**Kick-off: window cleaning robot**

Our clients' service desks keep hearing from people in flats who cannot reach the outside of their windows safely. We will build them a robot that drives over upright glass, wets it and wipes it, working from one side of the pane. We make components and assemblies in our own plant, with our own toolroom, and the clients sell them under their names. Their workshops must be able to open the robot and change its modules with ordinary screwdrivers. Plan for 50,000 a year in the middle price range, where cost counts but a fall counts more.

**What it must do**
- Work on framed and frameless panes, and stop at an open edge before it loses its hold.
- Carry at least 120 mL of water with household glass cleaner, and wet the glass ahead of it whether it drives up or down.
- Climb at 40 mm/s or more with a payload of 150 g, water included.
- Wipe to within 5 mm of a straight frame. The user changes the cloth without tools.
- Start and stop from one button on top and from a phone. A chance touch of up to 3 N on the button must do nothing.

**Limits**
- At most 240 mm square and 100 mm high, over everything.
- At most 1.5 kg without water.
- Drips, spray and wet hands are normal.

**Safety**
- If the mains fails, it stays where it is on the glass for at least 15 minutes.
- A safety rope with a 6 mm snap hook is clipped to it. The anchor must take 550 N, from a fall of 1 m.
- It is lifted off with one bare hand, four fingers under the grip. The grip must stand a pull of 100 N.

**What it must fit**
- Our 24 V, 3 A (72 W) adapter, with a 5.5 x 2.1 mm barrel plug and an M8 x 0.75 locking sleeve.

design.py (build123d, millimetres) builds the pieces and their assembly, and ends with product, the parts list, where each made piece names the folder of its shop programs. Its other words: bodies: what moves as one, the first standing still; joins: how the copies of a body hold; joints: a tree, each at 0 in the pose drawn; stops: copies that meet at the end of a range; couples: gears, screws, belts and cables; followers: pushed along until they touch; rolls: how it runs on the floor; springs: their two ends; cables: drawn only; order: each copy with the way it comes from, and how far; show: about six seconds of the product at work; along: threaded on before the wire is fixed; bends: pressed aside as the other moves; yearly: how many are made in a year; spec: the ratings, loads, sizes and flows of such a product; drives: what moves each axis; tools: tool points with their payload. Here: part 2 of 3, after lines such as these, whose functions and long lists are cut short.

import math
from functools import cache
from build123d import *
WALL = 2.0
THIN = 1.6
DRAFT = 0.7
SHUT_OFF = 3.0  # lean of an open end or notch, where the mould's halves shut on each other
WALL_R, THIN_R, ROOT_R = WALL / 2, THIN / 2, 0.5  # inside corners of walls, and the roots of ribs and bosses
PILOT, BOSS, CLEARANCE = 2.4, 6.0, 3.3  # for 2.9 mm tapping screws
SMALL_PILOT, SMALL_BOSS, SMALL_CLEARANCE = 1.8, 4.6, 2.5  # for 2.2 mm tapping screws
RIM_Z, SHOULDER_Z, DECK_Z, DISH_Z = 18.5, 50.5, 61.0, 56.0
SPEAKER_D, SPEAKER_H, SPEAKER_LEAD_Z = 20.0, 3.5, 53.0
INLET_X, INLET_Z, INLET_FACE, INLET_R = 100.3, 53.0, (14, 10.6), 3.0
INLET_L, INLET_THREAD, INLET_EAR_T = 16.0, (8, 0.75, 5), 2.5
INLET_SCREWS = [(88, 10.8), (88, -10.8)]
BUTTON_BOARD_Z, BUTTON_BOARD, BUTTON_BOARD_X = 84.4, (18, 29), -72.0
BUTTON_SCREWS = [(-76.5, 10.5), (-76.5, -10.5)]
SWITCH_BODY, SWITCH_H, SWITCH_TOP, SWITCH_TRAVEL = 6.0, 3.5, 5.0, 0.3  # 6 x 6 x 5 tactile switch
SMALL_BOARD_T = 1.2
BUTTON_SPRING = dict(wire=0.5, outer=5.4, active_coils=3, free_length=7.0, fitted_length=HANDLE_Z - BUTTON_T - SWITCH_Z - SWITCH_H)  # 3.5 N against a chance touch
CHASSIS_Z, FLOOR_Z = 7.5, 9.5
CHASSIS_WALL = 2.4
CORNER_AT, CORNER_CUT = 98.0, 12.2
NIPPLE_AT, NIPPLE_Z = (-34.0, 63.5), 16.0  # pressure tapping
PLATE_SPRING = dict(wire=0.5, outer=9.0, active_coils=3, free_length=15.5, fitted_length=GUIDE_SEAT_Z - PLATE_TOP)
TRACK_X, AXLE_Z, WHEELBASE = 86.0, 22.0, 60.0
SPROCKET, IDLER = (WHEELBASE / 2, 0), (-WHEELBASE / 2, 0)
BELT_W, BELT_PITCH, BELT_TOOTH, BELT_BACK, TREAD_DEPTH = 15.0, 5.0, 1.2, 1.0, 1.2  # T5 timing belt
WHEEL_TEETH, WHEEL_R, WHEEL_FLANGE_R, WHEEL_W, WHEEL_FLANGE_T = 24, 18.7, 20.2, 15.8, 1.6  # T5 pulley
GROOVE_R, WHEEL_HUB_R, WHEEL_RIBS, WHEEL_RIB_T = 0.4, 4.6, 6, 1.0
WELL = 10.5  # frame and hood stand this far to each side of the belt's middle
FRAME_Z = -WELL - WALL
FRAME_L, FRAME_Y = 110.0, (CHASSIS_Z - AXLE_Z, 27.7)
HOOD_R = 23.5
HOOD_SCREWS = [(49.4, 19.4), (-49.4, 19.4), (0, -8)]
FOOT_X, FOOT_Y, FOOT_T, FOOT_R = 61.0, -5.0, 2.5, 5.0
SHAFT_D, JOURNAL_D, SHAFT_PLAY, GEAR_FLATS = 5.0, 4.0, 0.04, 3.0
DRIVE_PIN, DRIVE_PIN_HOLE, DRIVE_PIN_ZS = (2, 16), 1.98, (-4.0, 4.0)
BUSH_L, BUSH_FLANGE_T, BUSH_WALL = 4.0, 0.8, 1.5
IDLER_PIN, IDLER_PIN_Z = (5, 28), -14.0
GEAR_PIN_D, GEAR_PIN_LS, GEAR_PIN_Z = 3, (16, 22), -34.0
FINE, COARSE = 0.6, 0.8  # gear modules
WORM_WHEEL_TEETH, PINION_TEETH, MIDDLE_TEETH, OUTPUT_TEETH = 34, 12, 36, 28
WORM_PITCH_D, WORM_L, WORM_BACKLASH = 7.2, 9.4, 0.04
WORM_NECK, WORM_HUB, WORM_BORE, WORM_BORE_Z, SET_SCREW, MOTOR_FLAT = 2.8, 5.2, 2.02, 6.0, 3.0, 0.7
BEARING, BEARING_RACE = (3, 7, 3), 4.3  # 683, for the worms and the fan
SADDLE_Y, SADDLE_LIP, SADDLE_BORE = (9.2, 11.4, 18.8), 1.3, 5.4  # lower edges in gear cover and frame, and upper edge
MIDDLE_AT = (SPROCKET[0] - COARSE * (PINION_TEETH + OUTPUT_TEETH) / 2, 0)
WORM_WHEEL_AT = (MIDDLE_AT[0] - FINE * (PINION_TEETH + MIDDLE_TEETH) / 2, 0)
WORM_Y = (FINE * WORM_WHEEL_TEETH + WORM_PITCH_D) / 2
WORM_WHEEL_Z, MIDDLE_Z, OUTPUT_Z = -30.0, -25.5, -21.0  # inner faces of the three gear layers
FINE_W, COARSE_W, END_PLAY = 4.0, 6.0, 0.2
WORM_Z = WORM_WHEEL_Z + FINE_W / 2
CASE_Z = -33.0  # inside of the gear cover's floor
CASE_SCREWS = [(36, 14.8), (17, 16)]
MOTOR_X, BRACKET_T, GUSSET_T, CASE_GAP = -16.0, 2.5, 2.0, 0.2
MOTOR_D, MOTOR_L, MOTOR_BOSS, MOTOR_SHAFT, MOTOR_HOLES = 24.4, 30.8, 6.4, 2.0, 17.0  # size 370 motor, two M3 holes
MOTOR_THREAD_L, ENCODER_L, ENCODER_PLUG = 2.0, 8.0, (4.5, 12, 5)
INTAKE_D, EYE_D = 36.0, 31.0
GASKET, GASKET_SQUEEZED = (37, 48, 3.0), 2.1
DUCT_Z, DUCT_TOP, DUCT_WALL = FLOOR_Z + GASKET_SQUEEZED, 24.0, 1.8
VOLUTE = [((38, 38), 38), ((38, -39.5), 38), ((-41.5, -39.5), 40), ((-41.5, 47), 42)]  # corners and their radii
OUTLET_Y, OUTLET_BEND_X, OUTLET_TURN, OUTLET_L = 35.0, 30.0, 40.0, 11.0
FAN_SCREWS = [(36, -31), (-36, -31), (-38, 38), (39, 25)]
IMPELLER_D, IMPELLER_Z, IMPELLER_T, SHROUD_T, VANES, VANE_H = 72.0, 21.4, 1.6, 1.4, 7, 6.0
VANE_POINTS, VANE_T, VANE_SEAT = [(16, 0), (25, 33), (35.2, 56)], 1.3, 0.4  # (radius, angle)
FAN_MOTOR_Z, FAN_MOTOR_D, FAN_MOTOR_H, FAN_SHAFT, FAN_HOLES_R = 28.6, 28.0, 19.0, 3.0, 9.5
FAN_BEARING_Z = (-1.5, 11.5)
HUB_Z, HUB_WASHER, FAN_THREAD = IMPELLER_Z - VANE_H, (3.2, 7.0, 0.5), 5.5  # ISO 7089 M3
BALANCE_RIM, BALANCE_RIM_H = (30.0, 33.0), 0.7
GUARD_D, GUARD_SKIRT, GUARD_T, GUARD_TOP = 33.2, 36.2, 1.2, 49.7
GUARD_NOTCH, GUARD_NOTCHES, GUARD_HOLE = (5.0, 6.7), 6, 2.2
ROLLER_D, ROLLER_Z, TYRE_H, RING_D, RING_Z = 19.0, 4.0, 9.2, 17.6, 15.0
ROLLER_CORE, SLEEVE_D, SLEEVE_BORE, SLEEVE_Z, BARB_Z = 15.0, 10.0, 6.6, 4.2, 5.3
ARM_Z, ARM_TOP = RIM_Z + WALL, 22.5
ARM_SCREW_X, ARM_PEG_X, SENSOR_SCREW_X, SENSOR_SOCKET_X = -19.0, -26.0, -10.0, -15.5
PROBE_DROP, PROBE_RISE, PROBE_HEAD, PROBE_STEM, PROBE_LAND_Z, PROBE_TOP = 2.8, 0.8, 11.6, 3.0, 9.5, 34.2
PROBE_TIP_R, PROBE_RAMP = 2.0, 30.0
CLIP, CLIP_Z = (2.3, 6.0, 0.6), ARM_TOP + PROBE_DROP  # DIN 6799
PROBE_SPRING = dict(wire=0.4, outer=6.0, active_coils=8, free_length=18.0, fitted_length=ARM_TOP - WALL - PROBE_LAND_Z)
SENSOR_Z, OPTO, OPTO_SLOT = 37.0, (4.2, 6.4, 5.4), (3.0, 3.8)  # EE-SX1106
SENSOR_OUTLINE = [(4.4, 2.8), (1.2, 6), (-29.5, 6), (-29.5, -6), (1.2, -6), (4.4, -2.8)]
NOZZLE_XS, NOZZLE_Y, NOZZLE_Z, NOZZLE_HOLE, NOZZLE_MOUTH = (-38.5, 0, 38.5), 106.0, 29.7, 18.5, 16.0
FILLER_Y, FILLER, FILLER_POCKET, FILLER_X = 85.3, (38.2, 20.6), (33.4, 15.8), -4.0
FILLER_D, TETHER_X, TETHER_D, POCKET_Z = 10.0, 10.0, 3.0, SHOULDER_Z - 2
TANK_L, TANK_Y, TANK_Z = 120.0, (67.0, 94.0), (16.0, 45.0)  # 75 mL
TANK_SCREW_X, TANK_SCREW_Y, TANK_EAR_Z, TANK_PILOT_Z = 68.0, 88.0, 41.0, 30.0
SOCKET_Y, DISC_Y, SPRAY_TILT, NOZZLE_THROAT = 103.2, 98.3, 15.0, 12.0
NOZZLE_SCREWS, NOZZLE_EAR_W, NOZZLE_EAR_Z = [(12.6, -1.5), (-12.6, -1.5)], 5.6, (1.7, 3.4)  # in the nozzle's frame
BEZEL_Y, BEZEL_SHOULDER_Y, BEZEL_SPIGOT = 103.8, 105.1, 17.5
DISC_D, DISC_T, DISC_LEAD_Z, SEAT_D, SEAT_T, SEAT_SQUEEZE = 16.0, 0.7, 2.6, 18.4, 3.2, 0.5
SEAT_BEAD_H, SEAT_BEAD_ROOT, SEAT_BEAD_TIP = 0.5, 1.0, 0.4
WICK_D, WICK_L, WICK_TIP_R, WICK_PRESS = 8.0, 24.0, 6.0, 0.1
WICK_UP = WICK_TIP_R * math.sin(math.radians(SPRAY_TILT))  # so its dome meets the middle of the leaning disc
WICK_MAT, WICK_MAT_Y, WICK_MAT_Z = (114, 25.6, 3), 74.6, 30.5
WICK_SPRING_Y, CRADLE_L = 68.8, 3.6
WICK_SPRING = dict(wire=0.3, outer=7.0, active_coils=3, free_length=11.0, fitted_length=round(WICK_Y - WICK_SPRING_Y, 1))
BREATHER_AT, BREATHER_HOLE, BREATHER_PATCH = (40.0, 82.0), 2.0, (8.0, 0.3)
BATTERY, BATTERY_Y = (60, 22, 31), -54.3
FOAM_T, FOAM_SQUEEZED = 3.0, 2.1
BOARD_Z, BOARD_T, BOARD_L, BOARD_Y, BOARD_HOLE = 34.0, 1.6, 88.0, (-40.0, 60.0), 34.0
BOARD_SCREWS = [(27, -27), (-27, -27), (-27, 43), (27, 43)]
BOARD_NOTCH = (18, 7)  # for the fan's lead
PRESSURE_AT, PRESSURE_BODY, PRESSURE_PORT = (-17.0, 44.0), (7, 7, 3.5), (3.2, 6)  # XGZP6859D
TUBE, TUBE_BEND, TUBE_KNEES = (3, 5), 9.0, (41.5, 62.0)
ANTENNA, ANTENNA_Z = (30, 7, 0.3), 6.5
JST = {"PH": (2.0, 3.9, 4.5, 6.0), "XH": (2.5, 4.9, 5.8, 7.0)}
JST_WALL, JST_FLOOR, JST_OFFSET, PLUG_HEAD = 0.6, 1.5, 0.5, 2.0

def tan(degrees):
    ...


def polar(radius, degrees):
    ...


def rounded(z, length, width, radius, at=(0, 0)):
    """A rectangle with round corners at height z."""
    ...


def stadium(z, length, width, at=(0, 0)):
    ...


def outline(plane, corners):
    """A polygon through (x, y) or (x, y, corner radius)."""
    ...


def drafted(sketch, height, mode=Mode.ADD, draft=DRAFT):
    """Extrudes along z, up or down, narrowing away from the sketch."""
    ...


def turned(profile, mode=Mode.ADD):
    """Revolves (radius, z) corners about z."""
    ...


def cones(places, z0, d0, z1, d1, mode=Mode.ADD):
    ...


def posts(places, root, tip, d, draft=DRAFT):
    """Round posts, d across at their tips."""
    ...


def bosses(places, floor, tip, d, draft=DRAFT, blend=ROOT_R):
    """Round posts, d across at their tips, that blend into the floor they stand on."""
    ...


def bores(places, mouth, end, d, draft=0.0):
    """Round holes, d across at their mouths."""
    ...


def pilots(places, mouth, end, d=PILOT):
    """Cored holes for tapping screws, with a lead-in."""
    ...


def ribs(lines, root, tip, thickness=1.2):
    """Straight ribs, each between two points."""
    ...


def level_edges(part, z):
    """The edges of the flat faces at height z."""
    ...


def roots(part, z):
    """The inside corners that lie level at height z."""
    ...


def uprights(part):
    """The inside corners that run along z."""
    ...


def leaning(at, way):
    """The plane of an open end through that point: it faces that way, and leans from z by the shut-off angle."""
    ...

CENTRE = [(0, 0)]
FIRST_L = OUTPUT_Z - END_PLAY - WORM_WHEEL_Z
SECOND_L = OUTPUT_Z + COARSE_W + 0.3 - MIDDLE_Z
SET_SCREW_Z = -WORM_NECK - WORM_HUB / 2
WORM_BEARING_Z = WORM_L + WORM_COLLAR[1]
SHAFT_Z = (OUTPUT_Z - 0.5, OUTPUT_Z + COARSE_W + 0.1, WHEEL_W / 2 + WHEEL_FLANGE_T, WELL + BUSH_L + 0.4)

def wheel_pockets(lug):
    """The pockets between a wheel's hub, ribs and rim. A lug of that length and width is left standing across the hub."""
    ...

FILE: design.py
def wheel_half(bore, lug=None):
    """Two halves, open sides together, make a wheel with two flanges. z = 0 is the middle of the belt."""
    half = WHEEL_W / 2
    with BuildPart() as wheel:
        with BuildSketch() as teeth:
            Circle(WHEEL_R)
            with PolarLocations(WHEEL_R, WHEEL_TEETH):
                Polygon((-BELT_TOOTH - 0.1, -1.05), (0.3, -1.65), (0.3, 1.65), (-BELT_TOOTH - 0.1, 1.05), align=None, mode=Mode.SUBTRACT)
            fillet([v for v in teeth.vertices() if math.hypot(v.X, v.Y) < WHEEL_R - 1], GROOVE_R)
        extrude(amount=half)
        turned([(0, half), (WHEEL_R + 0.2, half), (WHEEL_FLANGE_R, half + 0.4), (WHEEL_FLANGE_R, half + WHEEL_FLANGE_T), (0, half + WHEEL_FLANGE_T)])
        add(wheel_pockets(lug), mode=Mode.SUBTRACT)
        bores(CENTRE, half + WHEEL_FLANGE_T, 0, bore, -0.55)
    return wheel.part


@cache
def make_sprocket_half():
    """A walled slot across the hub takes its drive pin."""
    half, (d, length) = WHEEL_W / 2, DRIVE_PIN
    with BuildPart() as wheel:
        add(wheel_half(SHAFT_D + 0.06, (length + 3.8, d + 2 * THIN)))
        drafted(rounded(0, length + 0.6, d + 0.16, 0.3), half, Mode.SUBTRACT, 0.55)
    return wheel.part


@cache
def make_idler_half():
    return wheel_half(IDLER_PIN[0] + 0.16)


def belt_stations(radius):
    """One place for each tooth round the belt, with x pointing outward."""
    places = [Location((WHEELBASE / 2, 0)) * Rot(0, 0, k * 360 / WHEEL_TEETH - 90) for k in range(WHEEL_TEETH // 2)]
    places += [Location((WHEELBASE / 2 - k * BELT_PITCH, 0), 90) for k in range(round(WHEELBASE / BELT_PITCH))]
    return [Rot(0, 0, turn) * place * Pos(radius, 0) for turn in (0, 180) for place in places]


@cache
def make_belt():
    with BuildPart() as belt:
        with BuildSketch():
            SlotCenterToCenter(WHEELBASE, 2 * (WHEEL_R + BELT_BACK))
            SlotCenterToCenter(WHEELBASE, 2 * WHEEL_R, mode=Mode.SUBTRACT)
            with Locations(*belt_stations(WHEEL_R)):
                Polygon((-BELT_TOOTH, -0.9), (0.3, -1.43), (0.3, 1.43), (-BELT_TOOTH, 0.9), align=None)
        extrude(amount=BELT_W / 2, both=True)
    return belt.part


@cache
def make_tread():
    """Soft rubber, bonded to the back of the corded belt. Its grooves take the water."""
    with BuildPart() as tread:
        with BuildSketch():
            SlotCenterToCenter(WHEELBASE, 2 * AXLE_Z)
            SlotCenterToCenter(WHEELBASE, 2 * (WHEEL_R + BELT_BACK + 0.02), mode=Mode.SUBTRACT)
            with Locations(*belt_stations(AXLE_Z)):
                Polygon((-TREAD_DEPTH, -0.6), (0.3, -0.9), (0.3, 0.9), (-TREAD_DEPTH, 0.6), align=None, mode=Mode.SUBTRACT)
        extrude(amount=BELT_W / 2, both=True)
    return tread.part


def pin_seats(places, mouth, end, d, tight=0.045):
    """Holes that a steel pin or bush is pressed into, with a lead-in."""
    bores(places, mouth, end, d - tight)
    cones(places, mouth, d - tight + 0.6, mouth + math.copysign(0.3, end - mouth), d - tight, Mode.SUBTRACT)


def motor_screw_ys():
    return WORM_Y - MOTOR_HOLES / 2, WORM_Y + MOTOR_HOLES / 2


WORM_START = WORM_WHEEL_AT[0] - WORM_L / 2 - MOTOR_X
WORM_BEARING_AT = (MOTOR_X + WORM_START + WORM_BEARING_Z + BEARING[2] / 2, WORM_Y)


def saddle_plan(z, low, inset=0.0):
    return rounded(z, BEARING[2] + 2 * (SADDLE_LIP - inset), SADDLE_Y[2] - low - 2 * inset, 0.4, (WORM_BEARING_AT[0], (low + SADDLE_Y[2]) / 2))


def saddle(root, low):
    """Half of the seat of the worm's bearing, with a lip on each side of its outer ring."""
    extrude(saddle_plan(WORM_Z, low), abs(root - WORM_Z), dir=(0, 0, math.copysign(1, root - WORM_Z)), taper=-0.55)
    with Locations(Location((*WORM_BEARING_AT, WORM_Z), (0, 90, 0))):
        Cylinder(BEARING[1] / 2 + 0.02, BEARING[2] + 0.08, mode=Mode.SUBTRACT)
        Cylinder(SADDLE_BORE / 2, BEARING[2] + 3 * SADDLE_LIP, mode=Mode.SUBTRACT)


def case_end(z):
    """Where the gear cover's open end lies at that height: at its floor it comes up to the motor bracket."""
    return MOTOR_X + BRACKET_T + CASE_GAP + (z - CASE_Z + THIN) * tan(SHUT_OFF)


CASE_END = leaning((case_end(CASE_Z), 0, CASE_Z), (1, 0, 0))
HOOD_END = leaning((0, FRAME_Y[0], -WELL), (0, 1, 0))


@cache
def make_track_frame():
    (low, high), root, bracket_z = FRAME_Y, FRAME_Z + 0.5, CASE_Z - THIN
    bush_d = SHAFT_D + 2 * BUSH_WALL
    with BuildPart() as frame:
        extrude(rounded(FRAME_Z, FRAME_L, high - low, 4, (0, (low + high) / 2)), WALL)

        # motor bracket: flat toward the motor, with a slot for its boss
        top = BRACKET_T + (FRAME_Z - WORM_Z) * tan(DRAFT)
        lean = (FRAME_Z - bracket_z) * tan(DRAFT)
        loft([outline(Plane.XY.offset(z), [(MOTOR_X, low + 0.4 + d), (MOTOR_X + top - d, low + 0.4 + d), (MOTOR_X + top - d, high - 0.3 - d), (MOTOR_X, high - 0.3 - d)])
              for z, d in ((FRAME_Z, 0), (bracket_z, lean))], ruled=True)
        fillet([e for e in roots(frame, FRAME_Z) if e.length > BRACKET_T + 1], WALL_R)
        # two gussets stiffen it, and meet the leaning ends of the gear cover's walls
        for y, inward in ((low + 0.4, 1), (high - 0.3, -1)):
            loft([outline(Plane.XY.offset(z), [(MOTOR_X + 1, y + inward * (d + 0.05)), (x, y + inward * (d + 0.05)), (x, y + inward * (GUSSET_T - d)), (MOTOR_X + 1, y + inward * (GUSSET_T - d))])
                  for z, d in ((FRAME_Z, 0), (bracket_z + 1, lean)) for x in [case_end(z) - CASE_GAP]], ruled=True)
        with BuildSketch(Plane.YZ.offset(MOTOR_X)):
            r = MOTOR_BOSS / 2 + 0.05
            with Locations((WORM_Y, WORM_Z)):
                Circle(r)
                Polygon((r, 0), (-r, 0), (-r - 0.4, -8), (r + 0.4, -8), align=None)
            with Locations(*[(y, WORM_Z) for y in motor_screw_ys()]):
                Circle(CLEARANCE / 2)
        extrude(amount=top + 0.1, mode=Mode.SUBTRACT)

        # seats for the output bush, the idler's pin and the gears' pins
        bosses([SPROCKET], FRAME_Z, -WELL - BUSH_L, bush_d + 4)
        pin_seats([SPROCKET], -WELL, -WELL - BUSH_L, bush_d)
        bosses([IDLER], FRAME_Z, IDLER_PIN_Z - 1.2, IDLER_PIN[0] + 4)
        posts([IDLER], root, -WELL + BUSH_FLANGE_T, IDLER_PIN[0] + 4)
        pin_seats([IDLER], -WELL + BUSH_FLANGE_T, IDLER_PIN_Z, IDLER_PIN[0])
        for at, gear_end, length in zip((WORM_WHEEL_AT, MIDDLE_AT), (WORM_WHEEL_Z + FIRST_L, MIDDLE_Z + SECOND_L), GEAR_PIN_LS):
            bosses([at], FRAME_Z, gear_end + END_PLAY, BOSS)
            pin_seats([at], gear_end + END_PLAY, GEAR_PIN_Z + length, GEAR_PIN_D)
        bores([WORM_WHEEL_AT], -WELL, GEAR_PIN_Z + GEAR_PIN_LS[0] + THIN, BOSS - 2 * THIN, DRAFT)

        # saddle for the worm's bearing, cored from the wheel side
        saddle(root, SADDLE_Y[1])
        fillet([e for e in roots(frame, FRAME_Z) if abs(e.center().X - WORM_BEARING_AT[0]) < 4], ROOT_R)
        drafted(saddle_plan(-WELL, SADDLE_Y[1], SADDLE_LIP), WORM_Z + BEARING[1] / 2 + THIN + WELL, Mode.SUBTRACT)

        # posts for the gear cover, holes for the hood's screws
        bosses(CASE_SCREWS, FRAME_Z, CASE_Z, BOSS - 0.6, blend=WALL_R)
        pilots(CASE_SCREWS, CASE_Z, FRAME_Z - 1)
        bores(HOOD_SCREWS, -WELL, FRAME_Z, CLEARANCE)
    return frame.part


def hood_outline(z, radius, low):
    reach = WHEELBASE / 2 + radius
    return outline(Plane.XY.offset(z), [(-reach, low), (reach, low), (reach, radius, radius), (-reach, radius, radius)])


@cache
def make_track_hood():
    low, outside, bush_d = FRAME_Y[0], WELL + WALL, JOURNAL_D + 2 * BUSH_WALL
    with BuildPart() as hood:
        drafted(hood_outline(-WELL, HOOD_R + THIN, low - 2), outside + WELL)
        fillet(level_edges(hood, outside).sort_by(Axis.Y)[1:], THIN_R + THIN)
        # feet
        for side in (1, -1):
            near, far, lean = side * (WHEELBASE / 2 + HOOD_R), side * (FOOT_X + 4.5), WELL * tan(DRAFT)
            loft([outline(Plane.XY.offset(z), [(near, FOOT_Y), (far - side * d, FOOT_Y), (far - side * d, FOOT_Y + FOOT_T - d), (near, FOOT_Y + FOOT_T - d)])
                  for z, d in ((-WELL, -lean), (WELL / 2, lean / 2))], ruled=True)
            fillet(hood.edges().sort_by_distance((far, FOOT_Y + FOOT_T / 2, WELL / 2))[0], FOOT_R)
        fillet(uprights(hood), WALL_R)
        with Locations(*[Location((side * FOOT_X, FOOT_Y, 0), (90, 0, 0)) for side in (1, -1)]):
            Cylinder(CLEARANCE / 2, 8, mode=Mode.SUBTRACT)
        posts(HOOD_SCREWS[:2], -WELL, 0, BOSS)
        drafted(hood_outline(-WELL, HOOD_R, low - 4), 2 * WELL, Mode.SUBTRACT)
        fillet(roots(hood, WELL), THIN_R)
        split(bisect_by=HOOD_END, keep=Keep.TOP)
        bosses(HOOD_SCREWS[2:], WELL, -WELL, BOSS - 0.4, blend=WALL_R)
        pilots(HOOD_SCREWS[:2], -WELL, -1.8)
        pilots(HOOD_SCREWS[2:], -WELL, WELL - 1)

        # seats for the outer bush and the idler's pin
        posts([SPROCKET], WELL + 0.5, WELL + BUSH_L, bush_d + 4)
        pin_seats([SPROCKET], WELL, WELL + BUSH_L, bush_d)
        pin_end = IDLER_PIN_Z + IDLER_PIN[1]
        posts([IDLER], WELL + 0.5, pin_end + 1.4, IDLER_PIN[0] + 4)
        posts([IDLER], WELL + 0.5, WELL - BUSH_FLANGE_T, IDLER_PIN[0] + 4)
        bores([IDLER], WELL - BUSH_FLANGE_T, pin_end + 0.2, IDLER_PIN[0] + 0.06)
        cones([IDLER], WELL - BUSH_FLANGE_T, IDLER_PIN[0] + 1, WELL - BUSH_FLANGE_T + 0.5, IDLER_PIN[0], Mode.SUBTRACT)
    return hood.part


def case_outline(z, inset=0.0):
    """The gear cover's plan, which runs on past its open end. The motor bracket closes that."""
    start, end = MOTOR_X - inset, SPROCKET[0] + 14 - inset
    low, high = -14 + inset, FRAME_Y[1] - 0.3 - inset
    return outline(Plane.XY.offset(z), [(start, low), (end, low, 14 - inset), (end, high - 6, 7 - inset), (0, high, 20), (start, high)])


@cache
def make_gear_cover():
    outside, pins = CASE_Z - THIN, [WORM_WHEEL_AT, MIDDLE_AT]
    with BuildPart() as case:
        drafted(case_outline(FRAME_Z), outside - FRAME_Z)
        fillet(level_edges(case, outside).sort_by(Axis.X)[1:], THIN_R + THIN)
        drafted(case_outline(FRAME_Z, THIN), CASE_Z - FRAME_Z, Mode.SUBTRACT)
        fillet(roots(case, CASE_Z), THIN_R)
        split(bisect_by=CASE_END, keep=Keep.TOP)
        # saddle for the worm's bearing, cut back round the wheel
        saddle(CASE_Z - 0.5, SADDLE_Y[0])
        bores([WORM_WHEEL_AT], WORM_Z, CASE_Z, FINE * (WORM_WHEEL_TEETH + 2) + 1, DRAFT)
        # seats for the gears' pins, and a thrust post for the output shaft
        posts(pins, CASE_Z - 0.5, GEAR_PIN_Z - 1.6, BOSS)
        for at, z in zip(pins, (WORM_WHEEL_Z - END_PLAY, MIDDLE_Z - END_PLAY)):
            bosses([at], CASE_Z, z, BOSS)
            bores([at], z, GEAR_PIN_Z - 0.2, GEAR_PIN_D + 0.04 + 2 * (z - GEAR_PIN_Z) * tan(0.55), 0.55)
            cones([at], z, GEAR_PIN_D + 1, z - 0.5, GEAR_PIN_D, Mode.SUBTRACT)
        bosses([SPROCKET], CASE_Z, OUTPUT_Z - END_PLAY, SHAFT_D + 3.6, blend=THIN_R)
        bores([SPROCKET], OUTPUT_Z - END_PLAY, SHAFT_Z[0] - END_PLAY, SHAFT_D + 0.6)
        bores([SPROCKET], outside, SHAFT_Z[0] - END_PLAY - THIN, SHAFT_D + 0.6, DRAFT)
        bores(CASE_SCREWS, CASE_Z, outside, CLEARANCE)
    return case.part


# ---------------------------------------------------------------- suction fan

def volute(z, grown=0.0):
    """The volute's plan, widening clockwise to its outlet at +y, which turns the exhaust away from board and gearbox."""
    tongue_r, width = VOLUTE[0][1], VOLUTE[-1][0][1] - OUTLET_Y
    corners = [(x + grown * math.copysign(1, x), y + grown * math.copysign(1, y), r + grown) for (x, y), r in VOLUTE]
    top, lap = corners[-1][1], tan(OUTLET_TURN / 2)
    run = OUTLET_L + 2 * (grown <= 0)
    outer, inner = Vector(OUTLET_BEND_X - grown * lap, top), Vector(OUTLET_BEND_X + (width + grown) * lap, OUTLET_Y - grown)
    mouth = [inner + polar(run + (width + grown) * lap, OUTLET_TURN), outer + polar(run - grown * lap, OUTLET_TURN)]
    with BuildSketch(Plane.XY.offset(z)) as sketch:
        add(outline(Plane.XY, [(-0.4, tongue_r + grown), *corners, (2, top), (2, top - 1), (-0.4, top - 1)]))
        add(outline(Plane.XY, [(-2, OUTLET_Y - grown), (inner.X, inner.Y, 12 + grown), *[(p.X, p.Y) for p in mouth], (outer.X, outer.Y, 8 - grown), (1, top), (-2, top - 0.5)]))
        tongue = (math.sqrt((tongue_r + grown) ** 2 - (OUTLET_Y - grown) ** 2), OUTLET_Y - grown, 0)
        fillet(sketch.vertices().sort_by_distance(tongue)[0], 0.7)
    return sketch.sketch


def outlet_end():
    """The plane of the outlet's mouth."""
    along = Vector(polar(1, OUTLET_TURN))
    reach = max(along.dot(Vector(v.X, v.Y)) for v in volute(0, DUCT_WALL).vertices())
    return leaning(along * (reach - 0.1) + (0, 0, DUCT_TOP), along)


@cache
def make_fan_duct():
    floor, ring_r, lean = DUCT_Z + DUCT_WALL, GASKET[1] / 2 + 2.7, (DUCT_TOP - DUCT_Z) * tan(DRAFT)
    with BuildPart() as duct:
        loft([volute(DUCT_Z, DUCT_WALL - lean), volute(DUCT_TOP, DUCT_WALL)], ruled=True)
        fillet(level_edges(duct, DUCT_Z).sort_by(Axis((0, 0, 0), polar(1, OUTLET_TURN)))[:-1], 1.5 * DUCT_WALL - 0.7)
        with BuildSketch(Plane.XY.offset(DUCT_TOP)):
            for x, y in FAN_SCREWS:
                SlotCenterPoint((0.9 * x, 0.9 * y), (x, y), 8)
        extrude(amount=-WALL)
        loft([volute(floor, -lean), volute(DUCT_TOP)], ruled=True, mode=Mode.SUBTRACT)
        fillet(roots(duct, floor), DUCT_WALL / 2)
        split(bisect_by=outlet_end(), keep=Keep.BOTTOM)
        bores(FAN_SCREWS, DUCT_TOP, DUCT_TOP - WALL, CLEARANCE)
        # a groove clears the impeller's balancing rim
        turned([(BALANCE_RIM[0] - 1.2, floor), (BALANCE_RIM[0] - 0.6, floor - BALANCE_RIM_H), (BALANCE_RIM[1] + 0.6, floor - BALANCE_RIM_H), (BALANCE_RIM[1] + 1.2, floor)], Mode.SUBTRACT)
        # the inner lip enters the chassis; the outer one goes round its raised ring
        cones(CENTRE, DUCT_Z, INTAKE_D - 0.4, CHASSIS_Z + 0.5, INTAKE_D - 1.2)
        turned([(ring_r, DUCT_Z), (ring_r, FLOOR_Z + 0.3), (ring_r + 1.3, FLOOR_Z + 0.3), (ring_r + 1.4, DUCT_Z)])
        bores(CENTRE, floor, CHASSIS_Z, EYE_D + 0.2, 1)
    return duct.part


def fan_motor_screws():
    return [polar(FAN_HOLES_R, a) for a in (90, 210, 330)]


@cache
def make_fan_lid():
    top, seat_r = DUCT_TOP + WALL, FAN_MOTOR_D / 2 + 0.5
    low, high = VOLUTE[1][0][1] - DUCT_WALL, VOLUTE[3][0][1] + DUCT_WALL
    with BuildPart() as lid:
        extrude(rounded(DUCT_TOP, BOARD_L - 1, high - low, 8, (0, (low + high) / 2)), WALL)
        extrude(volute(DUCT_TOP, DUCT_WALL - 0.1), WALL)
        # a low spigot locates it in the duct
        with BuildSketch(Plane.XY.offset(DUCT_TOP)):
            add(volute(0, -0.2))
            add(volute(0, -1.2), mode=Mode.SUBTRACT)
            with Locations((0, OUTLET_Y - 8)):
                Rectangle(BOARD_L, BOARD_L, align=Align.MIN, mode=Mode.SUBTRACT)
        extrude(amount=-0.8)
        # raised motor seat, with room for the screw heads below it
        cones(CENTRE, top, 2 * seat_r + 4, FAN_MOTOR_Z, 2 * seat_r)
        cones(CENTRE, DUCT_TOP, 2 * seat_r + 1.6, FAN_MOTOR_Z - WALL, 2 * seat_r - 2.4, Mode.SUBTRACT)
        ribs([((seat_r + 1, 0), (GUARD_SKIRT / 2 + 1, 0))], top, top + 1.5, GUARD_NOTCH[0] - 0.4)  # key for the guard
        bores(CENTRE, FAN_MOTOR_Z, DUCT_TOP, 10.2)
        bores(fan_motor_screws(), FAN_MOTOR_Z, DUCT_TOP, 2.8)
        bores(FAN_SCREWS, top, DUCT_TOP, CLEARANCE)
        posts(BOARD_SCREWS, top, BOARD_Z, BOSS)
        pilots(BOARD_SCREWS, BOARD_Z, top - 0.6)
    return lid.part


def guard_notches():
    with BuildPart() as notches:
        with BuildSketch(Plane.XY.offset(DUCT_TOP + WALL)):
            with PolarLocations(GUARD_SKIRT / 2, GUARD_NOTCHES):
                Rectangle(4 * GUARD_T, GUARD_NOTCH[0])
        extrude(amount=GUARD_NOTCH[1], taper=SHUT_OFF)
    return notches.part


@cache
def make_fan_guard():
    """It keeps the leads off the motor's bell. Its skirt is shut in between fan lid and main board."""
    foot, shoulder, r, skirt = DUCT_TOP + WALL, BOARD_Z - 0.1, GUARD_D / 2, GUARD_SKIRT / 2
    with BuildPart() as guard:
        turned([(skirt - GUARD_T, foot), (skirt, foot), (skirt - 0.1, shoulder), (r, shoulder), (r - 0.2, GUARD_TOP, 1.8), (0, GUARD_TOP), (0, GUARD_TOP - GUARD_T),
                (r - 0.2 - GUARD_T, GUARD_TOP - GUARD_T, 0.6), (r - GUARD_T, shoulder - GUARD_T), (skirt - 0.1 - GUARD_T, shoulder - GUARD_T)])
        # the motor's cooling air passes notches and holes; one notch takes the motor's lead and the lid's key
        add(guard_notches(), mode=Mode.SUBTRACT)
        bores([polar(4 * ring, 60 * k / ring) for ring in (1, 2, 3) for k in range(6 * ring)], GUARD_TOP, GUARD_TOP - GUARD_T, GUARD_HOLE)
    return guard.part


def vanes(z, thickness):
    """Backward-curved vanes for clockwise running."""
    with BuildSketch(Plane.XY.offset(z)) as sketch:
        for k in range(VANES):
            with BuildLine(mode=Mode.PRIVATE) as line:
                ThreePointArc(*[polar(r, a + k * 360 / VANES) for r, a in VANE_POINTS])
            SlotArc(line.edge(), thickness)
    return sketch.sketch


@cache
def make_impeller():
    top = IMPELLER_Z + IMPELLER_T
    with BuildPart() as impeller:
        turned([(0, HUB_Z), (3.5, HUB_Z), (4, IMPELLER_Z, 1), (IMPELLER_D / 2 + 2, IMPELLER_Z), (IMPELLER_D / 2 + 2, top), (0, top)])
        drafted(vanes(IMPELLER_Z, VANE_T), -VANE_H - VANE_SEAT)
        # the vanes' root fillets run out at the rim
        fillet(roots(impeller, IMPELLER_Z), IMPELLER_T / 2)
        cones(CENTRE, HUB_Z - 1, IMPELLER_D, top + 1, IMPELLER_D, Mode.INTERSECT)
        pin_seats(CENTRE, top, HUB_Z, FAN_SHAFT, 0.02)
    return impeller.part


@cache
def make_impeller_shroud():
    top, under, r, eye, (inner, outer) = HUB_Z, HUB_Z - SHROUD_T, IMPELLER_D / 2 + 0.4, EYE_D / 2 - 0.3, BALANCE_RIM
    with BuildPart() as shroud:
        turned([(eye - 1.4, DUCT_Z), (eye - 0.1, DUCT_Z), (eye, under), (r, under), (r, top), (eye - 1.3, top, 1)])
        # the rim that is pared to balance the built fan
        turned([(inner - 0.3, under), (inner, under - BALANCE_RIM_H), (outer, under - BALANCE_RIM_H), (outer + 0.3, under)])
        extrude(vanes(top, VANE_T + 0.05), -VANE_SEAT, mode=Mode.SUBTRACT)
    return shroud.part


@cache
def make_fan_gasket():
    inner, outer, thickness = GASKET
    with BuildPart() as gasket:
        cones(CENTRE, 0, outer, thickness, outer)
        bores(CENTRE, 0, thickness, inner)
    return gasket.part


BATTERY_FOAM = (BATTERY[0] - 6, BATTERY[1] - 2, 3)


@cache
def make_battery_foam():
    with BuildPart() as foam:
        extrude(rounded(0, *BATTERY_FOAM), FOAM_T)
    return foam.part


# ---------------------------------------------------------------- corner units

@cache
def make_corner_arm():
    r, collar, collar_z = SLEEVE_D / 2, 6.1, RING_Z + END_PLAY
    seat_z, fan = ARM_TOP - WALL, CORNER_CUT + CHASSIS_WALL
    with BuildPart() as arm:
        # sleeve with a barb for the roller
        turned([(0, SLEEVE_Z), (r - 0.1, SLEEVE_Z), (r + 0.6, BARB_Z - 0.3), (r + 0.6, BARB_Z), (r, BARB_Z), (r, collar_z), (collar - 0.1, collar_z),
                (collar, RIM_Z), (collar, ARM_Z), (r + 0.3, ARM_Z), (r + 0.2, ARM_TOP), (0, ARM_TOP)])
        # plate that closes the corner and reaches to the chassis bosses
        side = polar(collar, 45)[0]
        wing = (side - 8.5, side + 8.5)
        plan = [(side, -side), (side, side), (*wing, 1), (-fan, 7, 3), (ARM_PEG_X - 3.6, 3.4, 2)]
        plan += [(x, -y, *rest) for x, y, *rest in plan[:1:-1]]
        extrude(outline(Plane.XY.offset(RIM_Z), plan), WALL)
        ribs([((-2.5, y), (ARM_PEG_X + 2, y)) for y in (3.8, -3.8)], ARM_Z, ARM_TOP + 2)
        bores(CENTRE, SLEEVE_Z, seat_z, SLEEVE_BORE + 0.25, 0.55)
        bores(CENTRE, seat_z, ARM_TOP, PROBE_STEM + 0.25)
        # four slits make the sleeve's end springy
        for plane in (Plane.XZ, Plane.YZ):
            extrude(outline(plane, [(-0.8, SLEEVE_Z), (0.8, SLEEVE_Z), (0.6, SLEEVE_Z + 8), (-0.6, SLEEVE_Z + 8)]), collar, both=True, mode=Mode.SUBTRACT)
        # posts for the sensor board
        posts([(SENSOR_SCREW_X, 0)], ARM_Z, SENSOR_Z, SMALL_BOSS - 0.4)
        pilots([(SENSOR_SCREW_X, 0)], SENSOR_Z, ARM_Z + 3, SMALL_PILOT)
        posts([(ARM_PEG_X, 0)], ARM_Z, SENSOR_Z, 3.4)
        posts([(ARM_PEG_X, 0)], SENSOR_Z, SENSOR_Z + 2, 1.8, 3)
        bores([(ARM_PEG_X, 0)], RIM_Z, ARM_Z + 0.3, 2.4, 3)
        bores([(ARM_SCREW_X, 0)], RIM_Z, ARM_Z, CLEARANCE)
    return arm.part


@cache
def make_roller():
    bore, core, ring, tyre_top = SLEEVE_D / 2 + 0.12, ROLLER_CORE / 2, RING_D / 2, ROLLER_Z + TYRE_H
    with BuildPart() as roller:
        turned([(bore + 1.2, ROLLER_Z), (core - 0.05, ROLLER_Z), (core + 0.05, tyre_top), (ring, tyre_top), (ring, RING_Z, 0.4),
                (bore + 0.5, RING_Z), (bore + 0.1, RING_Z - 0.5), (bore, BARB_Z + END_PLAY), (bore + 1.2, BARB_Z + END_PLAY)])
    return roller.part


@cache
def make_tyre():
    core, outer, top = ROLLER_CORE / 2, ROLLER_D / 2, ROLLER_Z + TYRE_H
    with BuildPart() as tyre:
        turned([(core - 0.05, ROLLER_Z), (outer - 0.1, ROLLER_Z, 0.5), (outer, top, 0.4), (core + 0.05, top)])
    return tyre.part

@cache
def make_probe():
    """Its round tip slides on the glass, its cone lifts it back over the glass's edge, and its top darkens the optocoupler.."""
    head, head_z, land, stem, groove = PROBE_HEAD / 2, SLEEVE_Z - PROBE_RISE, SLEEVE_BORE / 2 - 0.1, PROBE_STEM / 2, CLIP[0] / 2
    ramp = Vector(polar(PROBE_TIP_R, PROBE_RAMP - 90)) + (0, PROBE_TIP_R)
    clip_top, flag_z = CLIP_Z + CLIP[2] + 0.05, CLIP_Z + 3
    with BuildPart() as probe:
        with BuildSketch(Plane.XZ):
            with BuildLine():
                TangentArc((0, 0), ramp, tangent=(1, 0))
                Polyline(ramp, (head, ramp.Y + (head - ramp.X) * tan(PROBE_RAMP)), (head, head_z), (3, head_z), (2.2, head_z + 0.5), (2.2, PROBE_LAND_Z - 2.6),
                         (land, PROBE_LAND_Z - 1.8), (land, PROBE_LAND_Z), (stem, PROBE_LAND_Z), (stem, CLIP_Z), (groove, CLIP_Z), (groove, clip_top), (stem, clip_top),
                         (stem, flag_z), (0.9, flag_z + 1), (0.9, PROBE_TOP - 0.2), (0.7, PROBE_TOP), (0, PROBE_TOP), (0, 0))
            make_face()
        revolve(axis=Axis.Z)
    return probe.part


def coil(wire, outer, fitted_length, **_):
    with BuildPart() as spring:
        cones(CENTRE, 0, outer, fitted_length, outer)
        bores(CENTRE, 0, fitted_length, outer - 2 * wire)
    return spring.part


@cache
def make_probe_spring():
    return coil(**PROBE_SPRING)


@cache
def make_plate_spring():
    return coil(**PLATE_SPRING)


@cache
def make_button_spring():
    return coil(**BUTTON_SPRING)


@cache
def make_wick_spring():
    return coil(**WICK_SPRING)


# ---------------------------------------------------------------- tanks and nozzles

def tank_outline(z, inset=0.0):
    return rounded(z, TANK_L - 2 * inset, TANK_Y[1] - TANK_Y[0] - 2 * inset, 4 - inset, (0, sum(TANK_Y) / 2))


def nozzle_plane(x):
    """The frame of a nozzle: z points outward from the middle of its disc, y points up."""
    return Plane((x, DISC_Y, NOZZLE_Z), x_dir=(-1, 0, 0), z_dir=(0, 1, 0))


DISC_TILT = Rot(SPRAY_TILT, 0, 0)


def slant_cut(offset, keep):
    """Cuts parallel to the disc, which leans toward the glass."""
    split(bisect_by=Plane(DISC_TILT).offset(offset), keep=keep)


def nozzle_ears(z, grown=0.0):
    """They lie below the nozzle's middle, so that it goes in one way up only."""
    (x, y), _ = NOZZLE_SCREWS
    return stadium(z, 2 * x + NOZZLE_EAR_W + 2 * grown, NOZZLE_EAR_W + 2 * grown, (0, y))


@cache
def tank_socket():
    """A socket for one disc, in the nozzle's frame.."""
    root, mouth, ear_z = TANK_Y[1] - DISC_Y - 1, SOCKET_Y - DISC_Y, NOZZLE_EAR_Z[0]
    with BuildPart() as guides:
        ribs([[(x, y + WICK_UP) for x, y in (polar(WICK_D / 2 + 0.4, a), polar(9, a))] for a in range(45, 360, 90)], root - 2.5, 1)
    with BuildPart() as passage:
        cones(CENTRE, mouth, 13.4, root - 2, 13)
        add(guides.part, mode=Mode.SUBTRACT)
    with BuildPart() as room:
        cones(CENTRE, mouth, NOZZLE_HOLE + 0.1, root - 1, NOZZLE_HOLE - 0.15)
        slant_cut(-SEAT_T / 2, Keep.TOP)
        # the wick slides between four ribs
        add(passage.part)
        # notches and pilots for the nozzle's ears, and the way out for the disc's lead
        drafted(nozzle_ears(mouth, 0.15), ear_z - mouth)
        cones(NOZZLE_SCREWS, ear_z, SMALL_PILOT, ear_z - 5.5, SMALL_PILOT - 0.1)
        drafted(rounded(mouth, 2.2, 6, 0.5, (0, NOZZLE_HOLE / 2)), DISC_LEAD_Z - 0.8 - mouth)
    with BuildPart() as tube:
        posts(CENTRE, root, mouth, NOZZLE_HOLE + 2.8)
        posts(NOZZLE_SCREWS, root, ear_z, SMALL_BOSS + 0.4)
    return tube.part, room.part


@cache
def make_tank():
    (bottom, top), (tube, room) = TANK_Z, tank_socket()
    spring_z, reach, cradle = NOZZLE_Z + WICK_UP, WICK_SPRING["outer"] / 2 + 0.15, (TANK_Y[0] + 1, WICK_SPRING_Y + CRADLE_L)
    with BuildPart() as tank:
        drafted(tank_outline(top), bottom - top)
        fillet(level_edges(tank, bottom), THIN_R + THIN)
        with Locations(*[Location(nozzle_plane(x)) for x in NOZZLE_XS]):
            add(tube)
            add(room, mode=Mode.SUBTRACT)
        drafted(tank_outline(top, THIN), bottom + THIN - top, Mode.SUBTRACT)
        fillet(roots(tank, bottom + THIN), THIN_R)
        # three ribs on the back wall cradle each wick's spring
        ribs([[(x + side * (reach + 0.6), y) for y in cradle] for x in NOZZLE_XS for side in (1, -1)], bottom + 1, spring_z + reach, 1.0)
        ribs([[(x, y) for y in cradle] for x in NOZZLE_XS], bottom + 1, spring_z - reach, 1.0)
    return tank.part


def tank_ears():
    return [(side * TANK_SCREW_X, TANK_SCREW_Y) for side in (1, -1)]


@cache
def make_rear_tank_lid():
    under, top, at = TANK_Z[1], TANK_Z[1] + THIN, (0, FILLER_Y)
    with BuildPart() as lid:
        with BuildSketch(Plane.XY.offset(under)):
            add(tank_outline(0))
            with Locations((0, TANK_SCREW_Y)):
                SlotCenterToCenter(2 * TANK_SCREW_X, 12)
            with Locations(at):
                SlotOverall(FILLER[0] + 4, FILLER[1] + 4)
        extrude(amount=THIN)
        # the tongue enters the tank and is welded to it
        with BuildSketch(Plane.XY.offset(under)):
            add(tank_outline(0, THIN + 0.1))
            add(tank_outline(0, THIN + 1.2), mode=Mode.SUBTRACT)
        extrude(amount=-1.5)
        # fingers keep the wicks' springs in their cradles
        ribs([((x, WICK_SPRING_Y + 0.3), (x, WICK_SPRING_Y + CRADLE_L)) for x in NOZZLE_XS], under, NOZZLE_Z + WICK_UP + WICK_SPRING["outer"] / 2 + 0.3)
        # cups for the screws, which stand on the chassis's posts
        posts(tank_ears(), under, TANK_EAR_Z - WALL, BOSS + 3.6)
        bores(tank_ears(), top, TANK_EAR_Z, BOSS + 0.8, 2)
        bores(tank_ears(), TANK_EAR_Z, TANK_EAR_Z - WALL, CLEARANCE)
        # filler rim and the pocket for its plug
        drafted(stadium(top, FILLER[0] + 0.1, FILLER[1] + 0.1, at), SHOULDER_Z - top)
        drafted(stadium(SHOULDER_Z, *FILLER_POCKET, at), POCKET_Z - SHOULDER_Z, Mode.SUBTRACT, 5)
        drafted(stadium(under, FILLER_POCKET[0] - 2, FILLER_D + 1.2, at), POCKET_Z - WALL - under, Mode.SUBTRACT, 5)
        bores([(FILLER_X, FILLER_Y)], POCKET_Z, under, FILLER_D)
        bores([(TETHER_X, FILLER_Y)], POCKET_Z, under, TETHER_D)
        # air comes in under a membrane as the water leaves
        bores([BREATHER_AT], top, under, BREATHER_HOLE)
    return lid.part


@cache
def make_front_tank_lid():
    with BuildPart() as lid:
        add(mirror(make_rear_tank_lid(), Plane.XZ, mode=Mode.PRIVATE))
    return lid.part


@cache
def make_fill_plug():
    """z = 0 is the floor of the filler's pocket."""
    height, width, tab_r = SHOULDER_Z - POCKET_Z - 0.1, FILLER_POCKET[1] - 1.2, 5.2
    end, stopper = FILLER_POCKET[0] / 2 - 0.6, [(FILLER_X, 0)]
    with BuildPart() as plug:
        with BuildSketch() as flap:
            with Locations(((FILLER_X + end - width / 2) / 2, 0)):
                SlotCenterToCenter(end - width / 2 - FILLER_X, width)
            with Locations((-9.6, 0)):
                Circle(tab_r)
            fillet(flap.vertices().filter_by_position(Axis.X, -12, -6), 2)
        extrude(amount=height)
        cones(stopper, height, 8, height - 0.6, 6.6, Mode.SUBTRACT)
        # hollow stopper, and a barbed stud that tethers the plug
        cones(stopper, 0, FILLER_D + 0.5, -WALL - 0.4, FILLER_D + 0.5)
        cones(stopper, -WALL - 0.4, FILLER_D + 0.5, -WALL - 2, FILLER_D - 1)
        bores(stopper, -WALL - 2, -0.3, FILLER_D - 3.6, 3)
        cones([(TETHER_X, 0)], 0, TETHER_D + 0.4, -WALL, TETHER_D + 0.4)
        cones([(TETHER_X, 0)], -WALL, TETHER_D + 1.4, -WALL - 2.4, TETHER_D - 1)
    return plug.part


@cache
def make_nozzle():
    """Its ears are screwed down in the socket's notches: they clock its slanted end, and set how far that squeezes the disc's seat."""
    mouth, r, start, (ear_z, ear_top) = SOCKET_Y - DISC_Y, NOZZLE_HOLE / 2 - 0.05, -2, NOZZLE_EAR_Z
    with BuildPart() as nozzle:
        cones(CENTRE, start, 2 * r - 0.2, ear_top, 2 * r)
        cones(CENTRE, ear_top, 2 * r, mouth, 2 * r - 0.1)
        extrude(nozzle_ears(ear_z), ear_top - ear_z)
        bores(NOZZLE_SCREWS, ear_top, ear_z, SMALL_CLEARANCE)
        cones(CENTRE, start, NOZZLE_THROAT, mouth, NOZZLE_MOUTH - 1, Mode.SUBTRACT)
        slant_cut(SEAT_T / 2 - SEAT_SQUEEZE, Keep.TOP)
    return nozzle.part


@cache
def make_nozzle_bezel():
    """It lines the cover's opening, seats on its shoulder, and lets the tank pass behind it."""
    r, spigot, bore, shoulder, length = NOZZLE_HOLE / 2 - 0.1, BEZEL_SPIGOT / 2, NOZZLE_MOUTH / 2, BEZEL_SHOULDER_Y - BEZEL_Y, NOZZLE_Y - BEZEL_Y
    with BuildPart() as bezel:
        turned([(bore - 0.5, 0), (spigot - 0.2, 0), (spigot, 0.2), (spigot, shoulder), (r, shoulder), (r, length - 0.2), (r - 0.2, length), (bore, length)])
    return bezel.part


@cache
def make_wick_mat():
    """It hangs on the wicks from end to end of the tank."""
    length, height, thickness = WICK_MAT
    with BuildPart() as mat:
        extrude(rounded(0, length, height, 2, (0, WICK_MAT_Z - NOZZLE_Z)), thickness)
        bores([(x, WICK_UP) for x in NOZZLE_XS], 0, thickness, WICK_D - 0.4)
    return mat.part


@cache
def make_disc_seat():
    """A ring of silicone, 40 Shore A, that holds the disc's rim in a groove. A bead on each face, over that rim, takes the squeeze.."""
    r, lip, half, groove = SEAT_D / 2, NOZZLE_THROAT / 2 + 0.2, SEAT_T / 2, DISC_T / 2
    face, crest = half - SEAT_BEAD_H, (DISC_D - SEAT_BEAD_TIP) / 2
    bead = [(crest + SEAT_BEAD_ROOT / 2, face), (crest + SEAT_BEAD_TIP / 2, half), (crest - SEAT_BEAD_TIP / 2, half), (crest - SEAT_BEAD_ROOT / 2, face)]
    with BuildPart() as seat:
        turned([(DISC_D / 2, 0), (r, 0), (r, face, 0.4), *bead, (lip, face), (lip, groove), (DISC_D / 2, groove)])
        mirror(about=Plane.XY)
        # way out for the disc's lead, through the dry lip
        extrude(rounded(-groove, 1.6, r, 0.2, (0, r)), SEAT_T, mode=Mode.SUBTRACT)
    return seat.part


# ---------------------------------------------------------------- circuit boards

@cache
def make_main_board():
    low, high = BOARD_Y
    with BuildPart() as board:
        extrude(rounded(0, BOARD_L, high - low, 3, (0, (low + high) / 2)), BOARD_T)
        bores(CENTRE, 0, BOARD_T, BOARD_HOLE)
        extrude(stadium(0, *BOARD_NOTCH, (BOARD_HOLE / 2, 0)), BOARD_T, mode=Mode.SUBTRACT)
        bores(BOARD_SCREWS, 0, BOARD_T, 3.2)
    return board.part


@cache
def make_sensor_board():
    with BuildPart() as board:
        extrude(outline(Plane.XY, SENSOR_OUTLINE), SMALL_BOARD_T)
        bores([(SENSOR_SCREW_X, 0)], 0, SMALL_BOARD_T, SMALL_CLEARANCE)
        bores([(ARM_PEG_X, 0)], 0, SMALL_BOARD_T, 2.2)
    return board.part


@cache
def make_button_board():
    with BuildPart() as board:
        extrude(rounded(0, *BUTTON_BOARD, 2, (BUTTON_BOARD_X, 0)), SMALL_BOARD_T)
        bores(BUTTON_SCREWS, 0, SMALL_BOARD_T, SMALL_CLEARANCE)
    return board.part


# ---------------------------------------------------------------- bought parts

def cross_recess(top, size):
    with Locations((0, 0, top)):
        for turn in (0, 90):
            Box(size, size / 4.5, size * 0.8, rotation=(0, 0, turn), mode=Mode.SUBTRACT)


@cache
def make_tapping_screw(d, length):
    head, height = 0.95 * d, 0.83 * d
    with BuildPart() as screw:
        turned([(0, -length), (0.1 * d, -length), (d / 2, 0.8 * d - length), (d / 2, 0), (head, 0), (head, 0.55 * height), (0.65 * head, height), (0, height)])
        cross_recess(height, d)
    return screw.part


@cache
def make_pan_screw(d, length, head, height):
    """ISO 7045."""
    with BuildPart() as screw:
        turned([(0, -length), (0.38 * d, -length), (d / 2, 0.12 * d - length), (d / 2, 0), (head / 2, 0), (head / 2, 0.45 * height), (0.29 * head, height), (0, height)])
        cross_recess(height, d)
    return screw.part


@cache
def make_set_screw(d, length):
    """ISO 4026."""
    with BuildPart() as screw:
        turned([(0, -length), (0.38 * d, -length), (d / 2, 0.12 * d - length), (d / 2, 0), (0, 0)])
        with BuildSketch():
            RegularPolygon(d / 4, 6, major_radius=False)
        extrude(amount=-0.4 * d, mode=Mode.SUBTRACT)
    return screw.part


@cache
def make_pin(d, length):
    """ISO 2338."""
    with BuildPart() as pin:
        cones(CENTRE, 0, d, length, d)
        chamfer(pin.edges().filter_by(GeomType.CIRCLE), d / 10)
    return pin.part


@cache
def make_ring(bore, outside, height):
    """A washer, or one ring of a bearing."""
    with BuildPart() as ring:
        cones(CENTRE, 0, outside, height, outside)
        bores(CENTRE, 0, height, bore)
    return ring.part


@cache
def make_bearing_ring():
    """The outer ring of a 683 bearing, with its balls and shields."""
    _, outside, width = BEARING
    with BuildPart() as ring:
        turned([(2.85, 0), (outside / 2, 0), (outside / 2, width), (2.85, width), (2.85, width - 0.3), (2.18, width - 0.3), (2.18, 0.3), (2.85, 0.3)])
    return ring.part


@cache
def make_bush(bore):
    """z = 0 is the underside of the flange."""
    r, outside = bore / 2, bore / 2 + BUSH_WALL
    with BuildPart() as bush:
        turned([(r, -BUSH_L), (outside - 0.3, -BUSH_L), (outside, 0.3 - BUSH_L), (outside, 0), (outside + 1, 0), (outside + 1, BUSH_FLANGE_T), (r, BUSH_FLANGE_T)])
    return bush.part


@cache
def make_e_clip(groove, outside, thickness):
    """DIN 6799."""
    jaw, reach = 0.42 * groove, outside / 2 + 0.2
    with BuildPart() as clip:
        with BuildSketch():
            Circle(outside / 2)
            Circle(groove / 2, mode=Mode.SUBTRACT)
            Polygon((0, -jaw), (groove / 3, -jaw), (reach, -0.6 * groove), (reach, 0.6 * groove), (groove / 3, jaw), (0, jaw), align=None, mode=Mode.SUBTRACT)
        extrude(amount=thickness)
    return clip.part


MOTOR_THREADS = [(side * MOTOR_HOLES / 2, 0) for side in (1, -1)]


@cache
def make_track_motor():
    """Can, and the closed cap of its Hall encoder. z = 0 is the mounting face."""
    r, tail = MOTOR_D / 2, -MOTOR_L - ENCODER_L
    with BuildPart() as motor:
        turned([(0, tail), (r - 1, tail, 1.5), (r - 1, -MOTOR_L), (r, -MOTOR_L, 0.6), (r, 0, 1), (MOTOR_BOSS / 2, 0), (MOTOR_BOSS / 2, 1.7), (0, 1.7)])
        with Locations((r, 0, -MOTOR_L - ENCODER_L / 2)):
            Box(*ENCODER_PLUG, align=(Align.MAX, Align.CENTER, Align.CENTER))
        bores(CENTRE, 2, -MOTOR_L - 3, MOTOR_SHAFT + 0.06)
        bores(CENTRE, -MOTOR_L - 3, tail + 0.8, 11)
        bores(MOTOR_THREADS, 0, -MOTOR_THREAD_L, 3)
    return motor.part


@cache
def make_track_rotor():
    """The shaft, with a flat for the worm's set screw, and the encoder's magnet."""
    with BuildPart() as rotor:
        cones(CENTRE, -MOTOR_L - 6, MOTOR_SHAFT, WORM_START + WORM_BORE_Z - 1, MOTOR_SHAFT)
        with Locations((MOTOR_FLAT, 0, WORM_START + SET_SCREW_Z)):
            Box(1, MOTOR_SHAFT, SET_SCREW + 1, align=(Align.MIN, Align.CENTER, Align.CENTER), mode=Mode.SUBTRACT)
        cones(CENTRE, -MOTOR_L - 6.5, 10, -MOTOR_L - 4, 10)
    return rotor.part


@cache
def make_fan_stator():
    """Base with the driver, bearing tube and nine wound poles. z = 0 is the mounting face."""
    seat, width, (low, high), r = BEARING[1] - 0.006, BEARING[2], FAN_BEARING_Z, FAN_MOTOR_D / 2
    with BuildPart() as stator:
        turned([(seat / 2, low), (5, low), (5, 0), (r, 0), (r, 4.5), (5, 4.5), (5, high + width), (seat / 2, high + width), (seat / 2, high),
                (2.8, high), (2.8, low + width), (seat / 2, low + width)])
        with BuildSketch(Plane.XY.offset(6.5)):
            Circle(r - 3.2)
            Circle(4.5, mode=Mode.SUBTRACT)
            with PolarLocations(r - 5, 9):
                Rectangle(5, 1.4, mode=Mode.SUBTRACT)
        extrude(amount=8)
        bores(fan_motor_screws(), 0, 4, 2.5)
    return stator.part


FAN_THREAD_Z = (HUB_Z - FAN_THREAD - FAN_MOTOR_Z, HUB_Z + 1 - FAN_MOTOR_Z)


@cache
def make_fan_rotor():
    """Bell with its magnets, and the shaft, which ends in an M3 thread."""
    r, (tip, thread), bearing_top = FAN_MOTOR_D / 2, FAN_THREAD_Z, FAN_BEARING_Z[1] + BEARING[2]
    shaft, seat, top = FAN_SHAFT / 2, (FAN_SHAFT + 0.004) / 2, FAN_MOTOR_H  # k5 at the bearings
    with BuildPart() as rotor:
        turned([(0, tip), (shaft - 0.3, tip), (shaft, tip + 0.3), (shaft, thread), (seat, thread + 0.5), (seat, bearing_top), (2.1, bearing_top), (2.1, top - 2),
                (r - 2.8, top - 2), (r - 2.8, 5.5), (r, 5.5), (r, top, 1.5), (0, top)])
        bores([polar(7.5, a) for a in range(0, 360, 60)], top, top - 2, 4)
    return rotor.part


@cache
def make_fan_collar():
    """It stands between the impeller and the lower bearing's inner ring."""
    bore, low, high = FAN_SHAFT / 2 + 0.03, IMPELLER_Z + IMPELLER_T - FAN_MOTOR_Z, FAN_BEARING_Z[0]
    with BuildPart() as collar:
        turned([(bore, low), (3, low), (3, high - 1), (BEARING_RACE / 2, high - 0.5), (BEARING_RACE / 2, high), (bore, high)])
    return collar.part


@cache
def make_lock_nut():
    """ISO 10511 M3."""
    with BuildPart() as nut:
        with BuildSketch():
            RegularPolygon(2.75, 6, major_radius=False)
        extrude(amount=2.4)
        turned([(0, 0), (2.75, 0), (3.3, 0.4), (3.3, 2), (2.75, 2.4), (0, 2.4)], Mode.INTERSECT)
        turned([(0, 2.4), (2.6, 2.4), (2.6, 4, 0.6), (0, 4)])
        bores(CENTRE, 0, 4, 3)
    return nut.part


@cache
def make_battery():
    with BuildPart() as pack:
        Box(*BATTERY, align=(Align.CENTER, Align.CENTER, Align.MIN))
        fillet(pack.edges(), 1.5)
    return pack.part


@cache
def make_speaker():
    """z = 0 is its rim."""
    r = SPEAKER_D / 2
    with BuildPart() as speaker:
        turned([(0, -SPEAKER_H), (5.5, -SPEAKER_H), (5.5, -2.6), (r, -2), (r, 0), (r - 1.2, 0), (4, -1.2), (0, -0.7)])
    return speaker.part


@cache
def make_dc_socket():
    """The plug goes in along -x, and its sleeve screws into the mouth. Two ears take the screws."""
    (thread, _, thread_l), (screw_x, screw_y) = INLET_THREAD, INLET_SCREWS[0]
    with BuildPart() as socket:
        extrude(Plane.YZ * rounded(0, *INLET_FACE, INLET_R), -INLET_L)
        fillet(socket.faces().sort_by(Axis.X)[-1].edges(), 0.8)
        with BuildSketch():
            with Locations((screw_x - INLET_X, 0)):
                SlotCenterToCenter(2 * screw_y, 7, rotation=90)
        extrude(amount=-INLET_EAR_T)
        bores([(x - INLET_X, y) for x, y in INLET_SCREWS], 0, -INLET_EAR_T, CLEARANCE)
        with BuildSketch(Plane.YZ):
            Circle(thread / 2)
        extrude(amount=-thread_l, mode=Mode.SUBTRACT)
        with BuildSketch(Plane.YZ.offset(-thread_l)):
            Circle(2.9)
            Circle(1, mode=Mode.SUBTRACT)
        extrude(amount=-9, mode=Mode.SUBTRACT)
    return socket.part


@cache
def make_antenna():
    """A printed foil. z = 0 is its adhesive face."""
    with BuildPart() as antenna:
        extrude(rounded(0, *ANTENNA[:2], 1), ANTENNA[2])
    return antenna.part


@cache
def make_mesh_disc():
    """A piezo ring on a perforated steel foil."""
    with BuildPart() as disc:
        cones(CENTRE, -DISC_T / 2, DISC_D, DISC_T / 2, DISC_D)
        bores(CENTRE, DISC_T / 2, 0.2 - DISC_T / 2, 6)
        bores(CENTRE + [polar(1.2, a) for a in range(0, 360, 60)], DISC_T, -DISC_T, 0.5)  # the mesh
    return disc.part


@cache
def make_wick():
    """Its tip is domed, so it may be turned any way. z = 0 is the end that the spring presses."""
    r = WICK_D / 2
    dome = WICK_TIP_R - math.sqrt(WICK_TIP_R**2 - r**2)
    with BuildPart() as wick:
        with BuildSketch(Plane.XZ):
            with BuildLine():
                Polyline((0, WICK_L), (0, 0), (r, 0), (r, WICK_L - dome))
                TangentArc((0, WICK_L), (r, WICK_L - dome), tangent=(1, 0))
            make_face()
        revolve(axis=Axis.Z)
    return wick.part


@cache
def make_breather():
    d, thickness = BREATHER_PATCH
    with BuildPart() as patch:
        cones(CENTRE, 0, d, thickness, d)
    return patch.part


@cache
def make_optocoupler():
    """It hangs from the board at z = 0."""
    with BuildPart() as opto:
        Box(*OPTO, align=(Align.CENTER, Align.CENTER, Align.MAX))
        with Locations((0, 0, -OPTO[2])):
            Box(OPTO[0], *OPTO_SLOT, align=(Align.CENTER, Align.CENTER, Align.MIN), mode=Mode.SUBTRACT)
    return opto.part


@cache
def make_switch():
    with BuildPart() as switch:
        Box(SWITCH_BODY, SWITCH_BODY, SWITCH_H, align=(Align.CENTER, Align.CENTER, Align.MIN))
        bores(CENTRE, SWITCH_H, 1.5 - SWITCH_TRAVEL, 3.6)
    return switch.part


@cache
def make_switch_plunger():
    with BuildPart() as plunger:
        cones(CENTRE, 1.5, 3.5, SWITCH_TOP, 3.5)
    return plunger.part


@cache
def make_pressure_sensor():
    (port, length), top = PRESSURE_PORT, PRESSURE_BODY[2]
    with BuildPart() as sensor:
        Box(*PRESSURE_BODY, align=(Align.CENTER, Align.CENTER, Align.MIN))
        cones(CENTRE, top, port, top + length, port)
        bores(CENTRE, top + length, top, 1)
    return sensor.part


@cache
def make_suction_tube():
    """From the chassis nipple, over the board's edge and down on the sensor's port."""
    start = Vector(*NIPPLE_AT, NIPPLE_Z - 5)
    with BuildPart() as tube:
        with BuildLine():
            FilletPolyline(start, (*NIPPLE_AT, TUBE_KNEES[0]), (*PRESSURE_AT, TUBE_KNEES[1]), (*PRESSURE_AT, BOARD_Z + BOARD_T + PRESSURE_BODY[2] + 0.5), radius=TUBE_BEND)
        with BuildSketch(Plane(start)):
            Circle(TUBE[1] / 2)
            Circle(TUBE[0] / 2, mode=Mode.SUBTRACT)
        sweep()
    return tube.part


def jst_outline(series, ways, z, inset=0.0, key=0.0):
    """A connector's plan, with the pins along x and a key of that width toward +y."""
    pitch, length, depth, _ = JST[series]
    with BuildSketch(Plane.XY.offset(z)) as sketch:
        with Locations((0, -JST_OFFSET)):
            Rectangle(length + (ways - 1) * pitch - 2 * inset, depth - 2 * inset)
            if key:
                Rectangle(key, depth / 2, align=(Align.CENTER, Align.MIN))
    return sketch.sketch


@cache
def make_socket(series, ways):
    height = JST[series][3]
    with BuildPart() as socket:
        extrude(jst_outline(series, ways, 0), height)
        extrude(jst_outline(series, ways, JST_FLOOR, JST_WALL, 1.4), height, mode=Mode.SUBTRACT)
    return socket.part


@cache
def make_plug(series, ways):
    """It lies as it does in its socket."""
    height = JST[series][3]
    with BuildPart() as plug:
        extrude(jst_outline(series, ways, JST_FLOOR, JST_WALL - 0.01, 1.2), height - JST_FLOOR)
        extrude(jst_outline(series, ways, height, 0.2), PLUG_HEAD)
    return plug.part


# ---------------------------------------------------------------- places

FLIP = Rot(180, 0, 0)
SIDES = ["right", "left"]
TRACKS = [Rot(0, 0, turn) * Location(Plane((TRACK_X, 0, AXLE_Z), x_dir=(0, 1, 0), z_dir=(1, 0, 0))) for turn in (0, 180)]
MOTORS = [track * Location(Plane((MOTOR_X, WORM_Y, WORM_Z), x_dir=(0, 1, 0), z_dir=(1, 0, 0))) for track in TRACKS]
